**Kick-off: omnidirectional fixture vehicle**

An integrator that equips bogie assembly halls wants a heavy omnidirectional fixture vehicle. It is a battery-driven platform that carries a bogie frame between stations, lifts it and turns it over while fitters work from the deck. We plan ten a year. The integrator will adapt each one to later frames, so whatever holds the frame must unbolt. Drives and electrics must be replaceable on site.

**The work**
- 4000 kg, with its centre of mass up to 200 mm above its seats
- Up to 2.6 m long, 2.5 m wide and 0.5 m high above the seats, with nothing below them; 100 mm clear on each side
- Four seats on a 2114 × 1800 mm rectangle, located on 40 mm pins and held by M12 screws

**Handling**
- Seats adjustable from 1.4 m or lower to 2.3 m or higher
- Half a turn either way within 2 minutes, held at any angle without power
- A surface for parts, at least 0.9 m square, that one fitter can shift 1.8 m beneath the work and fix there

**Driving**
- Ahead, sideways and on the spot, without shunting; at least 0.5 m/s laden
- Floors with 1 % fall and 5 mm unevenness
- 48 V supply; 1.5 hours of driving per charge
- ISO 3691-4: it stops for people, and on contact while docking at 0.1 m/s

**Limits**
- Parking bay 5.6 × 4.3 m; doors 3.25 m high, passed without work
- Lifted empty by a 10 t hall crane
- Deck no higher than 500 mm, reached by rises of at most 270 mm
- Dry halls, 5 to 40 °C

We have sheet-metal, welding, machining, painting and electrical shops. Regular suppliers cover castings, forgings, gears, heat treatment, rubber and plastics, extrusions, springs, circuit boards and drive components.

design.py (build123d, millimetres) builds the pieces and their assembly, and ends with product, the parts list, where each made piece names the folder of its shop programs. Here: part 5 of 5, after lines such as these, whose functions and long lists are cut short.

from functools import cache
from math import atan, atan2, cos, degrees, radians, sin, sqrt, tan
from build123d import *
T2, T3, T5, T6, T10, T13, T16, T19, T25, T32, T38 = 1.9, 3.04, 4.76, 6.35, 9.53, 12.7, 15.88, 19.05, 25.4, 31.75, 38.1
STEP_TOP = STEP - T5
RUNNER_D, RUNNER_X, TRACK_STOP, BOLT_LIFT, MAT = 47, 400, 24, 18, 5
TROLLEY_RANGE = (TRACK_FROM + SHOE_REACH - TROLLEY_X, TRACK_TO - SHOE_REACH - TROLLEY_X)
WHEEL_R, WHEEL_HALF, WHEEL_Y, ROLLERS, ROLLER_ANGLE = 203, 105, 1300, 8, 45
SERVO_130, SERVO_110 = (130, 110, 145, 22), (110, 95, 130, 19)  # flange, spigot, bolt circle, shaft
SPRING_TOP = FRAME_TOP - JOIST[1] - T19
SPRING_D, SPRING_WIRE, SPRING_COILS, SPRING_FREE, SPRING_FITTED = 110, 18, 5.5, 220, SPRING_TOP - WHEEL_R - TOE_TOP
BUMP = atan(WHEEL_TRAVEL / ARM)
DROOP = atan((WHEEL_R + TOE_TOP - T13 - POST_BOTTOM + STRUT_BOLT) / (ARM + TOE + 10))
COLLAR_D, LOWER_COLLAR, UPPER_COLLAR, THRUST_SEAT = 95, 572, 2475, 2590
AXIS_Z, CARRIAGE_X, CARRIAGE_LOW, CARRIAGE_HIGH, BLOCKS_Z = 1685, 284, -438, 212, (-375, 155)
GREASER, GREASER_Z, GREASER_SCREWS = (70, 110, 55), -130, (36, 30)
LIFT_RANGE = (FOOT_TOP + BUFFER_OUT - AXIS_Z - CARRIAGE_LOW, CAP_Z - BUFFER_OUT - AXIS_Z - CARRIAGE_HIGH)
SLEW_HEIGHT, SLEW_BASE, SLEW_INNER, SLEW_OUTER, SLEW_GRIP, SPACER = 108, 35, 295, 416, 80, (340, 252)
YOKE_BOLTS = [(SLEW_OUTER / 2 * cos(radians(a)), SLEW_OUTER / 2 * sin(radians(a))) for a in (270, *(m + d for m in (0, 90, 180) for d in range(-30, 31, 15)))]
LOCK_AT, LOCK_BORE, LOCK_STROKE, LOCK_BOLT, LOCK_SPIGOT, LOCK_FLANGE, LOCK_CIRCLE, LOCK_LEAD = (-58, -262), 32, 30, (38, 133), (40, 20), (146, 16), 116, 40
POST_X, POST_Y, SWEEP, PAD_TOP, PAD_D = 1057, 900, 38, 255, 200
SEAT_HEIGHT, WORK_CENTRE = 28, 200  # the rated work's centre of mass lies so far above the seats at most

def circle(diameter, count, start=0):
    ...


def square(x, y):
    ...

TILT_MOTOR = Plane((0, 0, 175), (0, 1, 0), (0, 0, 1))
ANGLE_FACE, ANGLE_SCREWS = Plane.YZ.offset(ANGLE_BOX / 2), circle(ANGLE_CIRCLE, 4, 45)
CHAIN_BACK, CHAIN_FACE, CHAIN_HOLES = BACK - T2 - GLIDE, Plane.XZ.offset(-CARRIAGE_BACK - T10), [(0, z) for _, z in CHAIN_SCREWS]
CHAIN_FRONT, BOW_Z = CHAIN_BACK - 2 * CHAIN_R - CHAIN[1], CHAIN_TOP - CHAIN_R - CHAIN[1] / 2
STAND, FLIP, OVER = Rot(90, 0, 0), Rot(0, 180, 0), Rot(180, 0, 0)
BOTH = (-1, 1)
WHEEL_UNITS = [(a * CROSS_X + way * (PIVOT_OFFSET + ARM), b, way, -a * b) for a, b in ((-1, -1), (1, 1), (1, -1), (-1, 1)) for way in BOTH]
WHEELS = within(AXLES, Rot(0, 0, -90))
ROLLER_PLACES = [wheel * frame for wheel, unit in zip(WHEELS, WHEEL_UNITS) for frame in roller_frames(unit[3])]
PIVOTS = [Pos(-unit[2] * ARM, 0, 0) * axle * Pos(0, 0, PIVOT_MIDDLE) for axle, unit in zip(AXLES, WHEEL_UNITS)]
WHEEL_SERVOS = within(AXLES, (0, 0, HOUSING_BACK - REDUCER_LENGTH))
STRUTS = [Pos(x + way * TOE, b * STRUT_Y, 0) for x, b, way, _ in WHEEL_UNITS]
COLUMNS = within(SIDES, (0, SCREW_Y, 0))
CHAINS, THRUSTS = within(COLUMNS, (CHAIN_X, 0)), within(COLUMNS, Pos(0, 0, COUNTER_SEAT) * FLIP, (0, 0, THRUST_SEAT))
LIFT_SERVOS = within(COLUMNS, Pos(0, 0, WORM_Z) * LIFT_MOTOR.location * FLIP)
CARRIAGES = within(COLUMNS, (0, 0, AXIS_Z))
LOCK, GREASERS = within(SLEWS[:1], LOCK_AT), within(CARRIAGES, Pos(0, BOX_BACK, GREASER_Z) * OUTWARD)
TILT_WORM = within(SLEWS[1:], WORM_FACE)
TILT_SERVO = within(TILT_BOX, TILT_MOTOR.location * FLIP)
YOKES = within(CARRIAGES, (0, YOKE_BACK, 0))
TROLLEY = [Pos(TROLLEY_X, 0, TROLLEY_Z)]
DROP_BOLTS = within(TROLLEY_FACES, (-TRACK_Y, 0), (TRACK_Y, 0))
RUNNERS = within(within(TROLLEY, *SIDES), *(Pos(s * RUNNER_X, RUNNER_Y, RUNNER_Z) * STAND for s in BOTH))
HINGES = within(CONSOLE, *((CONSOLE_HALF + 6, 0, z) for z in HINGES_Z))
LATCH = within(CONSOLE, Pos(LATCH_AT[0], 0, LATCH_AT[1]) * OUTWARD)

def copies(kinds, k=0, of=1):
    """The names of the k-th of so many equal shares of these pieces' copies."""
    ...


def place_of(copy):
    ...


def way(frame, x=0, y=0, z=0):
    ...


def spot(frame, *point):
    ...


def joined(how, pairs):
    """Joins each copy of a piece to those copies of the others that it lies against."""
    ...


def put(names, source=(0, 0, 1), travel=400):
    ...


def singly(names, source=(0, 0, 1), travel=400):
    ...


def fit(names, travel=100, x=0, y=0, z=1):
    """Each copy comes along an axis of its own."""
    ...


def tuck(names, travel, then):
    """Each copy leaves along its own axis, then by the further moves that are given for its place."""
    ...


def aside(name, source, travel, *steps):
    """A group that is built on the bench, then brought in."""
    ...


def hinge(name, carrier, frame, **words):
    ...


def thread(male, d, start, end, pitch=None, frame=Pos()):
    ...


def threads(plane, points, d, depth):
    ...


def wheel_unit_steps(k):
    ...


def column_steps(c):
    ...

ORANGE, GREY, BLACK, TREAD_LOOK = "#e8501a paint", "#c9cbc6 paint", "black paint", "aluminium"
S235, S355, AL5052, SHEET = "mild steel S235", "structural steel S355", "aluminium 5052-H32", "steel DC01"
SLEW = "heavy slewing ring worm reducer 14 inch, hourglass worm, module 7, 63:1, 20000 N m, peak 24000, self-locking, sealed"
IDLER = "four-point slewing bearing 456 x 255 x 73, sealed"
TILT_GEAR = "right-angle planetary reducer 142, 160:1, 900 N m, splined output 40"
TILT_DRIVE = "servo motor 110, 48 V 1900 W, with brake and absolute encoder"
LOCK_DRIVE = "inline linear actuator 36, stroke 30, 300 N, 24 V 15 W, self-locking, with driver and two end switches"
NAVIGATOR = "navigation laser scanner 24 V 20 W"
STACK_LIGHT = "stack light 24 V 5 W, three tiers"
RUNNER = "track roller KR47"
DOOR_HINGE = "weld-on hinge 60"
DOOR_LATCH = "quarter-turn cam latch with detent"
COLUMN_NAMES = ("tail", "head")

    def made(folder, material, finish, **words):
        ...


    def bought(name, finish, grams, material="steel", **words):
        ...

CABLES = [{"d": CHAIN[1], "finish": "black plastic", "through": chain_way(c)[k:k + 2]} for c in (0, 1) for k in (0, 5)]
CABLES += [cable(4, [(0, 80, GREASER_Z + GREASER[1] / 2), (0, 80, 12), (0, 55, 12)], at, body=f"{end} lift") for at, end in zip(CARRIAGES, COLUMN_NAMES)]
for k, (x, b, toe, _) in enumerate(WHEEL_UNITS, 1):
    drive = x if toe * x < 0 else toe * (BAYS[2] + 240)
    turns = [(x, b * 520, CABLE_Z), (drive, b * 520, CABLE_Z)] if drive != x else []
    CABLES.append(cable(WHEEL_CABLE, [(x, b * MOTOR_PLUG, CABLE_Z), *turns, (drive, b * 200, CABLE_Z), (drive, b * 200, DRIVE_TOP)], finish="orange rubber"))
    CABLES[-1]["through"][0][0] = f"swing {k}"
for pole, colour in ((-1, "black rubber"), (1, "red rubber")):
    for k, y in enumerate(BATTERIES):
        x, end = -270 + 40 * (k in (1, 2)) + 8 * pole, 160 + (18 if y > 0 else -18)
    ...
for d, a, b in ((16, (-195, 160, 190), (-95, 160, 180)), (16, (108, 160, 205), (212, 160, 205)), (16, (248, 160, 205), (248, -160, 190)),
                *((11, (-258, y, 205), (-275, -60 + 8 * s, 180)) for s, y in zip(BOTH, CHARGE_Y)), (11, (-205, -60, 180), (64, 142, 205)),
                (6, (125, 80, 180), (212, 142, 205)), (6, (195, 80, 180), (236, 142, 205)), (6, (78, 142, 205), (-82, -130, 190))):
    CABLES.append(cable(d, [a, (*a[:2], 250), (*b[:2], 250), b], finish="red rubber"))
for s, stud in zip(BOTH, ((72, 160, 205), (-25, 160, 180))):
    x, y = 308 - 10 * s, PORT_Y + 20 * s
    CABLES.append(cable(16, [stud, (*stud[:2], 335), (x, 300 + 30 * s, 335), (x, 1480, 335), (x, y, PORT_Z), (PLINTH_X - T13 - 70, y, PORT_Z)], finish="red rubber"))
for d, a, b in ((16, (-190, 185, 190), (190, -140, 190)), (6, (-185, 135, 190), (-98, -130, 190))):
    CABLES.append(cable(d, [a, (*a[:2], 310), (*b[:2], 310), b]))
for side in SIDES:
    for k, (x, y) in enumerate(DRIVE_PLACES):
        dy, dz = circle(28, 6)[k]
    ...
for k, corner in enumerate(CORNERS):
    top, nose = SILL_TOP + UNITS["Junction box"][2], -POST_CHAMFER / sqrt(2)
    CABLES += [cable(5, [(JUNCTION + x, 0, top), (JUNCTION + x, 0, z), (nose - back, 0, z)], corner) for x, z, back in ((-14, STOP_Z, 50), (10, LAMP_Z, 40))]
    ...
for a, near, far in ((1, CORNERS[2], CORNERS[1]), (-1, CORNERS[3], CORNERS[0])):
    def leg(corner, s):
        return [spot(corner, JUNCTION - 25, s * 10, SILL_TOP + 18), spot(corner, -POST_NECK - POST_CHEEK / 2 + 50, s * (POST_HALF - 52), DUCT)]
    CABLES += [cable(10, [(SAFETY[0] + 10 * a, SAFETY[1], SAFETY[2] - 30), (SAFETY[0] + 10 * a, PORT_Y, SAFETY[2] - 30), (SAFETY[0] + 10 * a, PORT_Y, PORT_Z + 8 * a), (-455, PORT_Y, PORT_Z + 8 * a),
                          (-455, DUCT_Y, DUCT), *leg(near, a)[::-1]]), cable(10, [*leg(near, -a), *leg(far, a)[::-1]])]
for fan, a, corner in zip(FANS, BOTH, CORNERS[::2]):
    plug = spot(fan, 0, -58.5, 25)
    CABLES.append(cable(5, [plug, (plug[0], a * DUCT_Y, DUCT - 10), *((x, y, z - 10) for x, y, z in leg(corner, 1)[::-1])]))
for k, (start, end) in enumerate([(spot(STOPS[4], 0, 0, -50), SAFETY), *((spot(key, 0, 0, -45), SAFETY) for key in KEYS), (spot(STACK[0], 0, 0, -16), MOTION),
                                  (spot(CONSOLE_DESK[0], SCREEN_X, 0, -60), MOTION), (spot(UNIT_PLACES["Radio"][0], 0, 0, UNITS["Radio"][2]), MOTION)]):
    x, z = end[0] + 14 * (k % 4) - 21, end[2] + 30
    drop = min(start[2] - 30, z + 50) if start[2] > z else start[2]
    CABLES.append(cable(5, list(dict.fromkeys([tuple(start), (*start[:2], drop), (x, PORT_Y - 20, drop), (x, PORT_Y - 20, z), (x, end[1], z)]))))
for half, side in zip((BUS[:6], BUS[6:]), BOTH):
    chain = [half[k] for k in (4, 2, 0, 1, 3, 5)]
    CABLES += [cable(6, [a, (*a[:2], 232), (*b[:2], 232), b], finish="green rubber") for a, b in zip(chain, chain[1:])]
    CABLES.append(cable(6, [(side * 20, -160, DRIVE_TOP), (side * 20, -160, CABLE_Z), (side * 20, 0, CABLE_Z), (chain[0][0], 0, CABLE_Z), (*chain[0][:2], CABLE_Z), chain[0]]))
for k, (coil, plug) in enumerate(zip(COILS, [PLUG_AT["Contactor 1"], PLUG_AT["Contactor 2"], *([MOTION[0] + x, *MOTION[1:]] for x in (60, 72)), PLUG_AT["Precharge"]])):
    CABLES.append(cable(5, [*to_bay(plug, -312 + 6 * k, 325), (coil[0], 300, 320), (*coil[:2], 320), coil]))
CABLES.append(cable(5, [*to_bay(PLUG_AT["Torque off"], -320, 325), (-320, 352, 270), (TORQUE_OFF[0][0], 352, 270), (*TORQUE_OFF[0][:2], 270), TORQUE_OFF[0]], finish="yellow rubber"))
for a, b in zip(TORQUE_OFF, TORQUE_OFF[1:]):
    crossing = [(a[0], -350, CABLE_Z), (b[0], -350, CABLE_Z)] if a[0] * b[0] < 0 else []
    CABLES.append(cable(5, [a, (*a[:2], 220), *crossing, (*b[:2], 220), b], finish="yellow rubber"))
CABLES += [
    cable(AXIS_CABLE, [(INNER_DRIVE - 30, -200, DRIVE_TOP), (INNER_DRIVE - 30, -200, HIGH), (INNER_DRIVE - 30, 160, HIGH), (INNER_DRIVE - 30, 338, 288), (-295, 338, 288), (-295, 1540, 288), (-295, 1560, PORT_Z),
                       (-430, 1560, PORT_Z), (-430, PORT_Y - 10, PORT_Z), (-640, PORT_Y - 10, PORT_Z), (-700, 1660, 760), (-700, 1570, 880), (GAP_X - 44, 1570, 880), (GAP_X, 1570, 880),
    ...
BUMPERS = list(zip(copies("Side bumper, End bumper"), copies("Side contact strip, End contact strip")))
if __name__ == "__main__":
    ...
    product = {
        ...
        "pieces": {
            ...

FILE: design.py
            "Laser table": made("laser_table", AL5052, "aluminium"),
            "Navigation laser": bought(NAVIGATOR, "#1f86d6 paint", 1900, "aluminium", threads=threads(Plane.YX, square(70, 70), 5, 12)),
            "Laser head": bought(NAVIGATOR, "black plastic", 500, "PC"),
            "Laser screw": {"bought": "ISO4762 M5x16"},
            "Table screw": {"bought": "ISO4762 M5x16", "finish": "zinc steel"},
            "Carriage plate": made("carriage_plate", S355, BLACK),
            "Carriage rib": made("carriage_rib", S355, BLACK),
            "Carriage back": made("carriage_back", S355, BLACK),
            "Nut shelf": made("nut_shelf", S355, BLACK),
            "Buffer lug": made("buffer_lug", S355, BLACK),
            "Chain bracket": made("chain_bracket", S355, BLACK),
            "Greaser": bought("spring-fed lubricator 120 ml for the lift nut", "black plastic", 380, "aluminium", threads=threads(Plane.XY, square(*GREASER_SCREWS), 5, 10)),
            "Greaser screw": {"bought": "ISO7380 M5x12", "finish": "zinc steel"},
            "Lift buffer": bought("rubber buffer 30 x 20, M8", "black rubber", 28, "rubber NR", threads=[thread(True, 8, 0, -12)]),
            "Block screw": {"bought": "ISO10642 M10x40", "finish": "zinc steel"},
            "Slewing spacer": made("slewing_spacer", S355, BLACK),
            "Idler inner ring": bought(IDLER, "steel", 17000),
            "Idler outer ring": bought(IDLER, "dark grey paint", 30000, threads=threads(Plane.XY.offset(SLEW_HEIGHT), YOKE_BOLTS, 16, 32)),
            "Lock housing": made("lock_housing", "steel C45", "blackened steel"),
            "Lock bolt": made("lock_bolt", "alloy steel 42CrMo4", "steel"),
            "Lock actuator": bought(LOCK_DRIVE, BLACK, 450, "aluminium", threads=[thread(True, 27, -LOCK_SPIGOT[1], -4, 2)]),
            "Lock rod": bought(LOCK_DRIVE, "steel", 55, threads=[thread(True, 8, LOCK_BOLT[0], LOCK_BOLT[0] + 12)]),
            "Lock screw": {"bought": "ISO4762 M16x40"},
            "Slewing dowel": {"bought": "ISO2338 12x80"},
            "Yoke dowel": {"bought": "ISO2338 12x36"},
            "Slewing housing": bought(SLEW, BLACK, 38000, "ductile iron"),
            "Slewing ring": bought(SLEW, "dark grey paint", 30000, threads=threads(Plane.XY.offset(SLEW_HEIGHT), YOKE_BOLTS, 16, 32)),
            "Slewing worm": bought(SLEW, "steel", 9500),
            "Slewing screw": {"bought": "ISO4762 M16x100"},
            "Angle reducer": bought(TILT_GEAR, BLACK, 11000, threads=threads(ANGLE_FACE, ANGLE_SCREWS, 10, 16)),
            "Planetary stage": bought(TILT_GEAR, "aluminium", 5000, threads=threads(TILT_MOTOR, circle(SERVO_110[2], 4, 45), 8, 14)),
            "Angle output": bought(TILT_GEAR, "steel", 2200),
            "Angle input": bought(TILT_GEAR, "steel", 1000),
            "Tilt servo": bought(TILT_DRIVE, "aluminium", 5600, "aluminium"),
            "Tilt rotor": bought(TILT_DRIVE, "steel", 2600),
            "Angle reducer screw": {"bought": "ISO4762 M10x25"},
            "Tilt servo screw": {"bought": "ISO4762 M8x25"},
            "Yoke hub": made("yoke_hub", S355, ORANGE),
            "Yoke face": made("yoke_face", S355, ORANGE),
            "Yoke roof": made("yoke_roof", S355, ORANGE),
            "Hub gusset": made("hub_gusset", S355, ORANGE),
            "Yoke keel": made("yoke_keel", S355, ORANGE),
            "Pocket sill": made("pocket_sill", S355, ORANGE),
            "Yoke apron": made("yoke_apron", S355, ORANGE),
            "Pocket side": made("pocket_side", S355, ORANGE),
            "Pocket slope": made("pocket_slope", S355, ORANGE),
            "Wing front": made("wing_front", S355, ORANGE),
            "Wing roof": made("wing_roof", S355, ORANGE),
            "Wing keel": made("wing_keel", S355, ORANGE),
            "Wing back": made("wing_back", S355, ORANGE),
            "Wing underside": made("wing_underside", S355, ORANGE),
            "Wing tip": made("wing_tip", S355, ORANGE),
            "Yoke flange": made("yoke_flange", S355, ORANGE),
            "Arm ledge": made("arm_ledge", S355, ORANGE),
            "Yoke bolt": {"bought": "ISO4762 M16x45", "finish": "zinc steel"},
            "Hub cover": made("hub_cover", S235, BLACK),
            "Apron cover": made("apron_cover", S235, BLACK),
            "Hub cover screw": {"bought": "ISO7380 M5x12", "finish": "zinc steel"},
            "Apron cover screw": {"bought": "ISO7380 M5x12", "finish": "zinc steel"},
            "Arm flange": made("arm_flange", S355, ORANGE),
            "Arm side": made("arm_side", S355, ORANGE),
            "Arm top": made("arm_top", S355, ORANGE),
            "Arm bottom": made("arm_bottom", S355, ORANGE),
            "Window head": made("window_head", S235, ORANGE),
            "Window sill": made("window_sill", S235, ORANGE),
            "Arm rib": made("arm_rib", S355, ORANGE),
            "Arm doubler": made("arm_doubler", S355, ORANGE),
            "Post pad": made("post_pad", S355, ORANGE, threads=[thread(False, 20, T25, 0)]),
            "Arm dowel": {"bought": "ISO2338 12x36"},
            "Arm bolt": {"bought": "ISO4762 M16x35", "finish": "zinc steel"},
            "Ledge bolt": {"bought": "ISO4762 M10x30", "finish": "zinc steel"},
            "Work seat": made("work_seat", "steel C45", "blackened steel"),
            "Locating pin": made("locating_pin", "alloy steel 42CrMo4", "zinc steel", threads=[thread(True, 20, -26, -52)]),
            "Trolley top": made("trolley_top", S235, ORANGE),
            "Trolley end": made("trolley_end", S235, ORANGE),
            "Trolley side": made("trolley_side", S235, ORANGE),
            "Trolley stringer": made("trolley_stringer", S235, ORANGE),
            "Guide shoe": made("guide_shoe", S235, ORANGE),
            "Stop shoe": made("stop_shoe", S235, ORANGE),
            "Trolley mat": made("trolley_mat", "rubber NBR", "black rubber"),
            "Runner stud": bought(RUNNER, "steel", 170, threads=[thread(True, 20, -19.5, -40.5, 1.5)]),
            "Runner spacer": bought("spacer ring 20 x 28 x 6", "steel", 14),
            "Runner nut": bought("nut DIN 439 M20 x 1.5", "zinc steel", 36, threads=[thread(False, 20, 0, 10, 1.5)]),
            "Runner": bought(RUNNER, "steel", 215),
            "Drop bolt": made("drop_bolt", S355, "#b39a5a zinc steel"),
            "Guide pin": {"bought": "ISO2338 6x16"},
            "Star knob": bought("star knob screw DIN 6336 50, M8 x 16", "black plastic", 45, threads=[thread(True, 8, 0, -16)]),
            "Handle": bought("bow handle 200, M5", "chrome", 220, threads=threads(Plane.YX, [(0, -100), (0, 100)], 5, 14)),
            "Handle screw": {"bought": "ISO4762 M5x20"},
            "Console floor": made("console_floor", SHEET, GREY),
            "Console hood": made("console_hood", SHEET, GREY),
            "Console outer side": made("console_outer_side", SHEET, GREY),
            "Console inner side": made("console_inner_side", SHEET, GREY),
            "Mounting plate": made("mounting_plate", S235, GREY),
            "Latch keeper": made("latch_keeper", S235, GREY),
            "Console door": made("console_door", S235, GREY),
            "Console screw": {"bought": "ISO4762 M5x10"},
            "Cable bush": bought("snap bush 50, for a 12.7 wall", "black plastic", 4, "PA6"),
            "Console bush": bought("rubber grommet 50, for a 2 wall", "black rubber", 6, "rubber EPDM"),
            "Blanking plug": bought("snap-in blanking plug 50, for a 12.7 wall", "black plastic", 6, "PA6"),
            "Beam bush": bought("snap bush 50, for a 12.7 wall", "black plastic", 5, "PA6"),
            "Cross bush": bought("snap bush 50, for a 9.5 wall", "black plastic", 4, "PA6"),
            "Duct bush": bought("snap bush 50, for a 6.4 wall", "black plastic", 4, "PA6"),
            "Cheek bush": bought("snap bush 70, for a 4.8 wall", "black plastic", 5, "PA6"),
            "Hinge pin leaf": bought(DOOR_HINGE, GREY, 45, S235),
            "Hinge door leaf": bought(DOOR_HINGE, GREY, 35, S235),

            "Latch body": bought(DOOR_LATCH, "chrome", 50, "zinc", threads=[thread(True, 22, 0, -19.9, 1)]),
            "Latch handle": bought(DOOR_LATCH, "chrome", 200, "zinc", threads=[thread(False, 5, -22.8, -10.8)]),
            "Latch cam": bought("latch cam 45, square 8", "zinc steel", 22),
            "Cam screw": {"bought": "ISO7380 M5x10", "finish": "zinc steel"},
            "Latch nut": bought("panel nut M22 x 1", "black plastic", 4, "PA6", threads=[thread(False, 22, 0, 5, 1)]),
            "Gland plate": made("gland_plate", SHEET, BLACK),
            "Touch panel": bought("recessed touch panel 15 inch, 24 V 20 W", "light grey plastic", 2600, "aluminium"),
            "Panel screw": {"bought": "ISO7380 M4x10", "finish": "zinc steel"},
            "Panel nut": {"bought": "ISO4032 M4"},
            "Push button": bought("push button 22 mm, 1 NO", "yellow plastic", 35, "PA6", threads=[thread(True, 22, 0, -18, 1)]),
            "Stack light": bought(STACK_LIGHT, "white plastic", 250, "aluminium", threads=[thread(True, 22, 0, -16, 1)]),
            "Green tier": bought(STACK_LIGHT, "#1fb36b plastic", 40, "PC"),
            "Amber tier": bought(STACK_LIGHT, "#e08a14 plastic", 40, "PC"),
            "Red tier": bought(STACK_LIGHT, "#c81e28 plastic", 40, "PC"),
            "Desk nut": bought("panel nut M22 x 1", "black plastic", 4, "PA6", threads=[thread(False, 22, 0, 5, 1)]),
            "Motion controller": bought("motion controller 24 V 25 W", "dark grey plastic", 1100, "PA6"),
            "Safety controller": bought("safety controller 24 V 8 W", "yellow plastic", 500, "PA6"),
            "Radio": bought("radio remote receiver 24 V 3 W", "black plastic", 250, "PA6"),
            "Control screw": {"bought": "ISO4762 M5x12"},
            "Relay board": made("relay_board", "FR4", "green plastic"),
            "Board spacer": bought("spacer bolt M3 x 10", "brass", 2, "brass", threads=[thread(True, 3, 0, -6), thread(False, 3, 10, 2.8)]),
            "Board screw": {"bought": "ISO4762 M3x6"},
        },
        "bodies": {
            "frame": copies("Column beam"),
            **{f"swing {k + 1}": copies("Swing cheek, Swing web, Pivot tube, Pivot bush, Grease nipple, Lower spring seat, Axle housing, Taper cup, Axle seal, Wheel reducer, "
                                        "Housing screw, Wheel servo, Wheel servo screw", k, 8) for k in range(8)},
            **{f"wheel {k + 1}": copies("Wheel axle, Taper cone, Axle locknut, Wheel key, Stub key, Wheel reducer output, Wheel drum, Drum screw, Roller axle, Roller washer, "
                                        "Roller screw, Roller thrust washer, Hub washer, Hub bolt", k, 8) + copies("Left wheel plate" if k < 4 else "Right wheel plate", k % 4, 4) for k in range(8)},
            **{f"wheel rotor {k + 1}": copies("Wheel rotor, Wheel reducer input", k, 8) for k in range(8)},
            **{f"roller {j + 1}": copies("Roller core, Roller tread, Needle bearing", j, 64) for j in range(64)},
            **{f"{end} lift": copies("Carriage plate, Carriage rib, Carriage back, Nut shelf, Buffer lug, Chain bracket, Lift nut, Nut screw, Lift buffer, Guide block, Block screw, "
                                     "Chain end, Chain screw, Slewing screw, Slewing dowel, Greaser, Greaser screw", c, 2)
               + copies("Slewing housing, Angle reducer, Planetary stage, Angle reducer screw, Tilt servo, Tilt servo screw" if c else "Slewing spacer, Idler inner ring, Lock housing, Lock actuator, Lock screw")
               for c, end in enumerate(COLUMN_NAMES)},
            **{f"{end} screw": copies("Lead screw, Screw bearing inner, Thrust washer, Screw locknut, Screw key, Lift worm wheel", c, 2) for c, end in enumerate(COLUMN_NAMES)},
            **{f"{end} lift rotor": copies("Lift rotor, Lift worm", c, 2) for c, end in enumerate(COLUMN_NAMES)},
            **{f"{end} tilt": copies("Yoke hub, Hub gusset, Yoke dowel, Yoke face, Yoke roof, Yoke keel, Yoke apron, Pocket side, Pocket slope, Pocket sill, Wing front, Wing roof, Wing keel, Wing tip, Wing back, "
                                     "Wing underside, Yoke flange, Arm ledge, Arm dowel, Yoke bolt, Hub cover, Apron cover, Hub cover screw, Apron cover screw, Arm flange, Arm side, Arm top, "
                                     "Arm bottom, Window head, Window sill, Arm rib, Arm doubler, Post pad, Arm bolt, Ledge bolt, Work seat, Locating pin", c, 2)
               + copies("Slewing ring" if c else "Idler outer ring") for c, end in enumerate(COLUMN_NAMES)},
            **{f"{end} chain": copies("Energy chain", c, 2) for c, end in enumerate(COLUMN_NAMES)},
            "tail lock": copies("Lock bolt, Lock rod"),
            "tilt worm": copies("Slewing worm, Angle output"),
            "tilt rotor": copies("Tilt rotor, Angle input"),
            "trolley": copies("Trolley top, Trolley end, Trolley side, Trolley stringer, Guide shoe, Stop shoe, Trolley mat, Runner stud, Runner spacer, Runner nut, Handle, Handle screw, Guide pin, Star knob"),
            **{f"runner {k + 1}": [f"Runner-{k + 1}"] for k in range(4)},
            **{f"drop bolt {k + 1}": [f"Drop bolt-{k + 1}"] for k in range(4)},
            "door": copies("Console door, Hinge door leaf, Latch body, Latch nut"),
            "latch": copies("Latch handle, Latch cam, Cam screw"),
        },
        "joins": [
            # Every screw in the wheel units, carriages and yokes, and the runners' nuts, go in with threadlocker
            # MAG fillet, corner and butt welds; TIG on the console. The arm ledges are welded at the back and ends only, so that the arm flanges seat
            *joined("weld", {
                "Column beam": "Plinth inner wall, Track beam, Middle track beam, Joist, Middle joist, Battery floor, Power floor, Drive floor",
                "Cross beam": "Left side beam, Right side beam, Track beam, Joist, Drive floor, Pivot lug, Clamp lug",
                "End beam": "Left side beam, Right side beam, Track beam, Joist, Outrigger, End sill, Ring pad",
                "Left side beam, Right side beam": "Plinth side wall, Outrigger, Side sill, Ring pad",
                "Plinth side wall, Plinth top": "Plinth inner wall, Head plinth wall, Tail plinth wall", "Plinth top, Plinth tie": "Plinth side wall",
                "Side sill": "Side sill, Inner skirt, Middle skirt, Outer skirt, Head plinth wall, Tail plinth wall, End sill, Corner nose, Scanner nose, Scanner shelf",
                "End sill": "End sill, End skirt, Name skirt, Corner nose, Scanner nose", "Outrigger": "Inner skirt, Middle skirt, Outer skirt, End skirt, Name skirt",
                "Corner cheek": "Corner nose, Scanner nose, Corner bridge", "Track": "Track beam, Middle track beam, Track stop", "Upper spring seat": "Joist, Spring post",
                "Panel ledge": "Column beam, End beam, Left side beam, Right side beam, Plinth inner wall", "Seam bar": "Joist, Track beam",
                "Swing cheek": "Swing web, Pivot tube, Lower spring seat",
                "Upright, Chain upright": "Foot plate, Lower tie, Upper tie, Foot gusset, Cap floor, Rail pad", "Foot plate": "Foot heel, Foot cheek, Foot gusset, Lower tie",
                "Cap front, Cap back": "Cap floor, Cap top", "Chain channel": "Channel tab",
                "Carriage plate": "Carriage rib, Nut shelf, Buffer lug, Chain bracket", "Carriage rib": "Nut shelf, Carriage back",
                "Yoke hub": "Yoke apron, Yoke roof, Pocket side", "Yoke apron": "Pocket side, Pocket slope, Pocket sill, Wing underside, Yoke keel",
                "Pocket side": "Yoke roof, Pocket slope, Wing back", "Pocket sill": "Pocket slope", "Hub gusset": "Yoke hub, Yoke roof",
                "Yoke face": "Yoke roof, Yoke keel, Pocket side, Pocket slope, Pocket sill, Wing front",
                "Wing roof": "Yoke roof, Wing back, Wing front, Wing tip", "Wing keel": "Yoke keel, Wing underside, Wing front, Wing tip", "Wing back": "Wing tip, Wing underside",
                "Yoke flange": "Wing back, Wing front, Wing tip, Arm ledge",
                "Arm side": "Arm top, Arm bottom, Window head, Window sill, Arm flange, Post pad", "Arm top, Arm bottom": "Arm flange, Post pad", "Arm flange": "Arm rib",
                "Trolley top": "Trolley end, Trolley side, Trolley stringer", "Trolley end": "Trolley side, Trolley stringer, Guide shoe, Stop shoe",
                "Console inner side, Console outer side": "Console hood, Console floor, Mounting plate, Hinge pin leaf, Latch keeper", "Console door": "Hinge door leaf"}),
            *([a, b, "weld"] for kind in ("Arm rib", "Arm doubler") for a, b in zip(copies(kind), copies("Arm side"))),
            *([f"Roller tread-{j + 1}", f"Roller core-{j + 1}", "overmould"] for j in range(64)),
            *([f"Needle bearing-{j + 1}", f"Roller core-{j // 2 + 1}", "press"] for j in range(128)),
            *joined("press", {"Pivot bush": "Pivot tube", "Taper cup, Axle seal": "Axle housing", "Screw bearing inner": "Lead screw",
                              "Screw bearing outer": "Upper housing, Lower housing", "Arm dowel": "Yoke flange", "Foot dowel": "Plinth top", "Guide pin": "Trolley end",
                              "Slewing dowel": "Carriage plate", "Yoke dowel": "Slewing ring, Idler outer ring"}),
            *([a, b, "press"] for a, b in zip(copies("Taper cone")[::2], copies("Wheel axle"))),
            *joined("snap", {"Cable bush, Blanking plug": "Plinth side wall", "Console bush": "Console inner side", "Beam bush": "Column beam, Plinth side wall",
                             "Cross bush": "Cross beam", "Duct bush": "Outrigger"}),
            *([a, b, "snap"] for a, b in zip(copies("Cheek bush"), copies("Corner cheek"))),
            *([a, b, "glue"] for a, b in zip(copies("Side bumper, End bumper, Trolley mat"), copies("Side carrier, End carrier, Trolley top"))),
            *([strip, bumper, "glue"] for bumper, strip in BUMPERS),
            *joined("glue", {"Reflector": "Head plinth wall, Tail plinth wall", "Long ramp": "Side panel, Track panel", "Battery ramp": "Battery panel",
                             "Power ramp": "Power panel", "Short ramp": "Side panel", "End ramp": "Short panel, Deck edge"}),
        ],
        "joints": [
            *(hinge(f"swing {k + 1}", "frame", PIVOTS[k], axis=[0, -WHEEL_UNITS[k][2], 0], range=[-degrees(DROOP), degrees(BUMP)]) for k in range(8)),
            *(hinge(f"wheel {k + 1}", f"swing {k + 1}", WHEELS[k], axis=[0, 1, 0]) for k in range(8)),
            *(hinge(f"wheel rotor {k + 1}", f"swing {k + 1}", WHEEL_SERVOS[k], axis=[0, 1, 0]) for k in range(8)),
            *(hinge(f"roller {j + 1}", f"wheel {j // ROLLERS + 1}", ROLLER_PLACES[j]) for j in range(64)),
            *(joint for c, end in enumerate(COLUMN_NAMES) for joint in (
                hinge(f"{end} lift", "frame", CARRIAGES[c], type="slide", range=LIFT_RANGE),
                hinge(f"{end} chain", "frame", CHAINS[c] * Pos(0, CHAIN_BACK, BOW_Z), type="slide", range=[travel / 2 for travel in LIFT_RANGE]),
                hinge(f"{end} screw", "frame", COLUMNS[c] * Pos(0, 0, THRUST_SEAT)),
                hinge(f"{end} lift rotor", "frame", LIFT_SERVOS[c]))),
            hinge("head tilt", "head lift", YOKES[1], axis=[0, 1, 0], range=[-180, 180]),
            hinge("tail tilt", "tail lift", YOKES[0], axis=[0, 1, 0], holds_by=["Lock bolt-1", "Yoke hub-1"], after={"tail lock": LOCK_STROKE}),
            hinge("tail lock", "tail lift", LOCK[0] * FLIP, type="slide", range=[0, LOCK_STROKE]),
            hinge("tilt worm", "head lift", TILT_WORM[0]),
            hinge("tilt rotor", "head lift", TILT_SERVO[0]),
            hinge("trolley", "frame", TROLLEY[0], type="slide", axis=[1, 0, 0], range=TROLLEY_RANGE, lifts_off=True, after={f"drop bolt {k + 1}": BOLT_LIFT for k in range(4)}),
            *(hinge(f"runner {k + 1}", "trolley", RUNNERS[k], axis=[0, 1, 0]) for k in range(4)),
            *(hinge(f"drop bolt {k + 1}", "trolley", DROP_BOLTS[k], type="slide", axis=[0, 0, 1], range=[0, BOLT_LIFT], holds_by=[f"Star knob-{k + 1}", f"Drop bolt-{k + 1}"]) for k in range(4)),
            hinge("door", "frame", HINGES[0], axis=[0, 0, -1], range=[0, 164], after={"latch": 90}),
            hinge("latch", "door", LATCH[0], holds_by=["Latch handle-1", "Latch body-1"]),
        ],
        "stops": [
            *({"joint": f"swing {k}", "at": degrees(at), "between": [f"Lower spring seat-{k}", f"{kind}-{k}"]} for k in range(1, 9) for at, kind in ((BUMP, "Spring post"), (-DROOP, "Strut bolt"))),
            *({"joint": f"{end} lift", "at": LIFT_RANGE[i], "between": [f"Lift buffer-{4 * c + 2 * i + 1}", f"{kind}-{c + 1}"]}
              for c, end in enumerate(COLUMN_NAMES) for i, kind in enumerate(("Foot plate", "Cap floor"))),
            *({"joint": "trolley", "at": TROLLEY_RANGE[i], "between": [f"Guide shoe-{1 + i}", f"Track stop-{3 + i}"]} for i in (0, 1)),
            *({"joint": f"drop bolt {k}", "at": at, "between": [f"Drop bolt-{k}", f"Guide pin-{k}"]} for k in range(1, 5) for at in (0, BOLT_LIFT)),
        ],
        "couples": [
            *({"follows": f"wheel rotor {k}", "drive": f"wheel {k}", "ratio": 100, "between": [f"Wheel reducer input-{k}", f"Wheel reducer output-{k}"], "unit": True} for k in range(1, 9)),
            *(couple for c, end in enumerate(COLUMN_NAMES, 1) for couple in (
                {"follows": f"{end} chain", "drive": f"{end} lift", "ratio": 0.5, "cable": True},
                {"follows": f"{end} screw", "drive": f"{end} lift", "ratio": -36, "between": [f"Lead screw-{c}", f"Lift nut-{c}"], "unit": True},
                {"follows": f"{end} lift rotor", "drive": f"{end} screw", "ratio": 40, "between": [f"Lift worm-{c}", f"Lift worm wheel-{c}"], "unit": True})),
            *({"follows": f"runner {k + 1}", "drive": "trolley", "between": [f"Runner-{k + 1}", f"Track-{k // 2 + 1}"], "friction": True} for k in range(4)),
            {"follows": "tilt worm", "drive": "head tilt", "ratio": 63, "between": ["Slewing worm-1", "Slewing ring-1"], "unit": True},
            {"follows": "tilt rotor", "drive": "tilt worm", "ratio": 160, "between": ["Angle input-1", "Angle output-1"], "unit": True},
        ],
        "springs": [{"copy": f"Wheel spring-{k + 1}", "from": ["frame", spot(at, 0, 0, SPRING_TOP)], "to": [f"swing {k + 1}", spot(at, 0, 0, SPRING_TOP - SPRING_FITTED)]} for k, at in enumerate(STRUTS)],
        "rolls": {"along": [1, 0, 0], "wheels": [[f"wheel {k + 1}", *copies("Roller tread", k, 8)] for k in range(8)]},
        "drives": [
            # 3.2 N m x 100 x 0.92, 3000 rpm
            *({"joint": f"wheel {k}", "by": [f"Wheel servo-{k}", f"Wheel rotor-{k}"], "rated": 290, "peak": 700, "speed": 180, "brake": True} for k in range(1, 9)),
            # 6.4 N m x 40 x 0.7 on Tr70 x 10 at an efficiency of 0.32
            *({"joint": f"{end} lift", "by": [f"Lift servo-{c}", f"Lift rotor-{c}"], "rated": 35000, "peak": 60000, "speed": 12.5, "brake": True} for c, end in enumerate(COLUMN_NAMES, 1)),
            # 6 N m x 160 x 0.88 x 63 x 0.38 = 20200, which is 91 kN on the teeth. It turns the tail's half too:
            #   4 t with its centre 200 above the seats, 483 from the axis, ask 18950 N m, and the two rings' friction 450
            {"joint": "head tilt", "by": ["Tilt servo-1", "Tilt rotor-1"], "rated": 20000, "peak": 24000, "speed": 1.78, "brake": True},
            {"joint": "tail lock", "by": ["Lock actuator-1", "Lock rod-1"], "rated": 300, "peak": 400, "speed": 10, "brake": True},
        ],
        # Each lift carries half of 4 t; the work passes the tail's share of the turning moment to the head
        "tools": [{"on": f"Yoke hub-{c + 1}", "at": [0, s * POST_Y, AXIS_Z + PAD_TOP + SEAT_HEIGHT + WORK_CENTRE], "payload_kg": 2000} for c, s in enumerate(BOTH)],
        "carries": [{"on": copies("Work seat"), "newtons": 39240}],
        "cables": CABLES,
        "order": [
            *put(copies("Column beam")[:1]), *put(copies("Plinth inner wall")), *put(copies("Column beam")[1:]), *put(copies("Battery floor, Power floor")),
            *put(copies("Plinth side wall")), *put(copies("Plinth tie")), *put(copies("Left side beam, Right side beam")), *put(copies("Cross beam")), *put(copies("End beam")),
            *put(copies("Drive floor, Pivot lug, Clamp lug")), *put(copies("Track beam, Middle track beam, Joist, Middle joist")),
            *put(copies("Panel ledge, Seam bar")),
            *put(copies("Upper spring seat"), (0, 0, -1)), *put(copies("Spring post"), (0, 0, -1)), *put(copies("Track")), *put(copies("Track stop")),
            *put(copies("Outrigger")), *fit(copies("Ring pad")), *singly(copies("Side sill, End sill"), (0, 0, -1)), *put(copies("Head plinth wall, Tail plinth wall")), *put(copies("Plinth top")),
            *put(copies("Corner cheek")), *put(copies("Corner nose, Scanner nose")), *put(copies("Corner bridge")), *fit(copies("Scanner shelf"), 150, x=1, z=0),
            *put(copies("Inner skirt, Middle skirt, Outer skirt, End skirt, Name skirt")), *fit(copies("Foot dowel")),
            *put(copies("Side carrier, End carrier"), (0, 0, -1), 60), *put(copies("Carrier screw")),
            *tuck(copies("Beam bush")[4:] + copies("Cross bush"), 40, lambda p: [[0, round((560 if abs(p.Y) > 300 else 150) * (1 if p.Y > 0 else -1) - p.Y), 0], [0, 0, 400]]),
            *tuck(copies("Duct bush, Cheek bush"), 11, lambda p: [[0, 0, 500]]), *tuck(copies("Beam bush")[:4], 420, lambda p: [[0, 0, 500]]),
            {"put": copies("Main switch"), "path": [[-450, 0, 0], [0, 0, 400]]}, *fit(copies("Main switch nut")),
            *fit(copies("Fan"), 200), *fit(copies("Fan screw")), *put(copies("Junction box")), *put(copies("Junction screw")),
            *(step for k in range(8) for step in wheel_unit_steps(k)),
            {"put": copies("Servo drive")[:2], "path": [[0, 0, 100], [-10, 0, 0], [0, 0, 300]]},  # past the seam bars
            *put(copies("Servo drive")[2:] + copies("Battery, Brake chopper, Busbar block, Fuse block, Main fuse, Charge fuse, Contactor, Precharge relay, Converter")), *put(copies("Battery screw, Unit screw")),
            *column_steps(0), *column_steps(1), *fit(copies("Laser leg")),
            *aside("navigation unit", (0, 0, 1), 100, *put(copies("Laser table")), *put(copies("Navigation laser, Laser head")), *fit(copies("Laser screw"))), *fit(copies("Table screw"), 200),
            *fit(copies("Stop button")[:4] + copies("Stop mushroom")[:4] + copies("Green lamp")), *fit(copies("Corner nut"), 60),
            *fit(copies("Range sensor, Sensor face")), *tuck(copies("Sensor nut"), 25, lambda p: [[0, 0, 400]]),
            *fit(copies("Scanner guard"), 150, x=1, z=0), *fit(copies("Guard screw"), 150),
            *fit(copies("Safety scanner, Scanner head"), 150, x=1, z=0), *fit(copies("Scanner screw")),
            *fit(copies("Grille, Reflector")), *fit(copies("Charging plate")), *fit(copies("Charging strip")), *fit(copies("Grille screw, Charger screw, Strip screw")),
            *(step for bumper, strip in BUMPERS for step in aside(f"safety edge {bumper}", way(place_of(bumper), y=1), 100, *put([bumper]), *fit([strip], 5100, x=1, z=0))),
            *tuck(copies("Left riser, Right riser, End riser"), 20, lambda p: [[0, 0, 300]]), *fit(copies("Riser screw")),
            *fit(copies("Left tread, Right tread, Console tread, End tread"), 300, y=1, z=0), *put(copies("Tread screw")), *fit(copies("Cable bush, Blanking plug"), 40),
            *fit(copies("Hoist swivel, Hoist ring"), 300), *singly(copies("Side panel, Battery panel, Track panel, Power panel, Short panel, Deck edge, Corner cap"), travel=100), *fit(copies("Deck screw")),
            *put(copies("Long ramp, Battery ramp, Power ramp, Short ramp, End ramp"), travel=100),
            *aside("console", (0, 0, 1), 300, *put(copies("Console floor")), *put(copies("Console inner side"), (1, 0, 0)), *put(copies("Console outer side"), (-1, 0, 0)),
                   *put(copies("Mounting plate, Latch keeper"), travel=600), *put(copies("Console hood"), travel=600),
                   *fit(copies("Touch panel, Push button") + ["Stop button-5", "Stop mushroom-5"]), *put(copies("Stack light, Green tier, Amber tier, Red tier")),
                   *({"put": [name], "path": [way(place_of(name), z=55), [0, 0, -300], [0, 500, 0]]} for name in copies("Desk nut")),
                   *fit(copies("Motion controller, Safety controller, Radio, Board spacer"), 400), *fit(copies("Relay board"), 400), *fit(copies("Control screw, Board screw"), 400),
                   *fit(copies("Gland plate, Console bush")), *fit(copies("Panel screw")),
                   *tuck(copies("Panel nut"), 12, lambda p: [[0, 0, round(STEP_TOP + 270 - p.Z)], [0, 500, 0]])),
            *fit(copies("Console screw"), 60),
            {"group": "hung door", "steps": [*put(copies("Console door")), *put(copies("Hinge pin leaf, Hinge door leaf"), (1, 0, 0), 100), *fit(copies("Latch body, Latch handle")),
                                             *singly(copies("Latch nut, Latch cam, Cam screw"), (0, -1, 0), 50)]},
            {"put": ["@hung door"], "path": [[0, 0, 60], [0, 200, 0]]},
            *aside("deck trolley", (0, 0, 1), 200, *put(copies("Trolley top")), *put(copies("Trolley side, Trolley stringer"), (0, 0, -1)), *put(copies("Trolley end"), (0, 0, -1)),
                   *put(copies("Guide shoe, Stop shoe"), (0, 0, -1)), *put(copies("Trolley mat")), *fit(copies("Runner spacer"), z=-1), *fit(copies("Runner stud, Runner")), *fit(copies("Runner nut"), 50),
                   *fit(copies("Handle, Guide pin")), *fit(copies("Handle screw, Drop bolt")), *fit(copies("Star knob"))),
        ],
        "show": [
            {"move": {"roll": 1200}, "seconds": 1.5},
            {"move": {"head lift": -600, "tail lift": -600, **{f"drop bolt {k}": BOLT_LIFT for k in range(1, 5)}}, "seconds": 1},
            {"move": {"head lift": 450, "tail lift": 450, "trolley": 900, "tail lock": LOCK_STROKE}, "seconds": 1.5},
            {"move": {"head tilt": 180, "tail tilt": 180}, "seconds": 2},
            {"move": {"head tilt": 0, "tail tilt": 0, "trolley": 0}, "seconds": 1.5},
            {"move": {"head lift": 0, "tail lift": 0, "tail lock": 0, **{f"drop bolt {k}": 0 for k in range(1, 5)}}, "seconds": 0.5},
        ],
        "spec": {"size": [5060, 3860, 2925], "grams": 8000000, "volts": 48},
    }
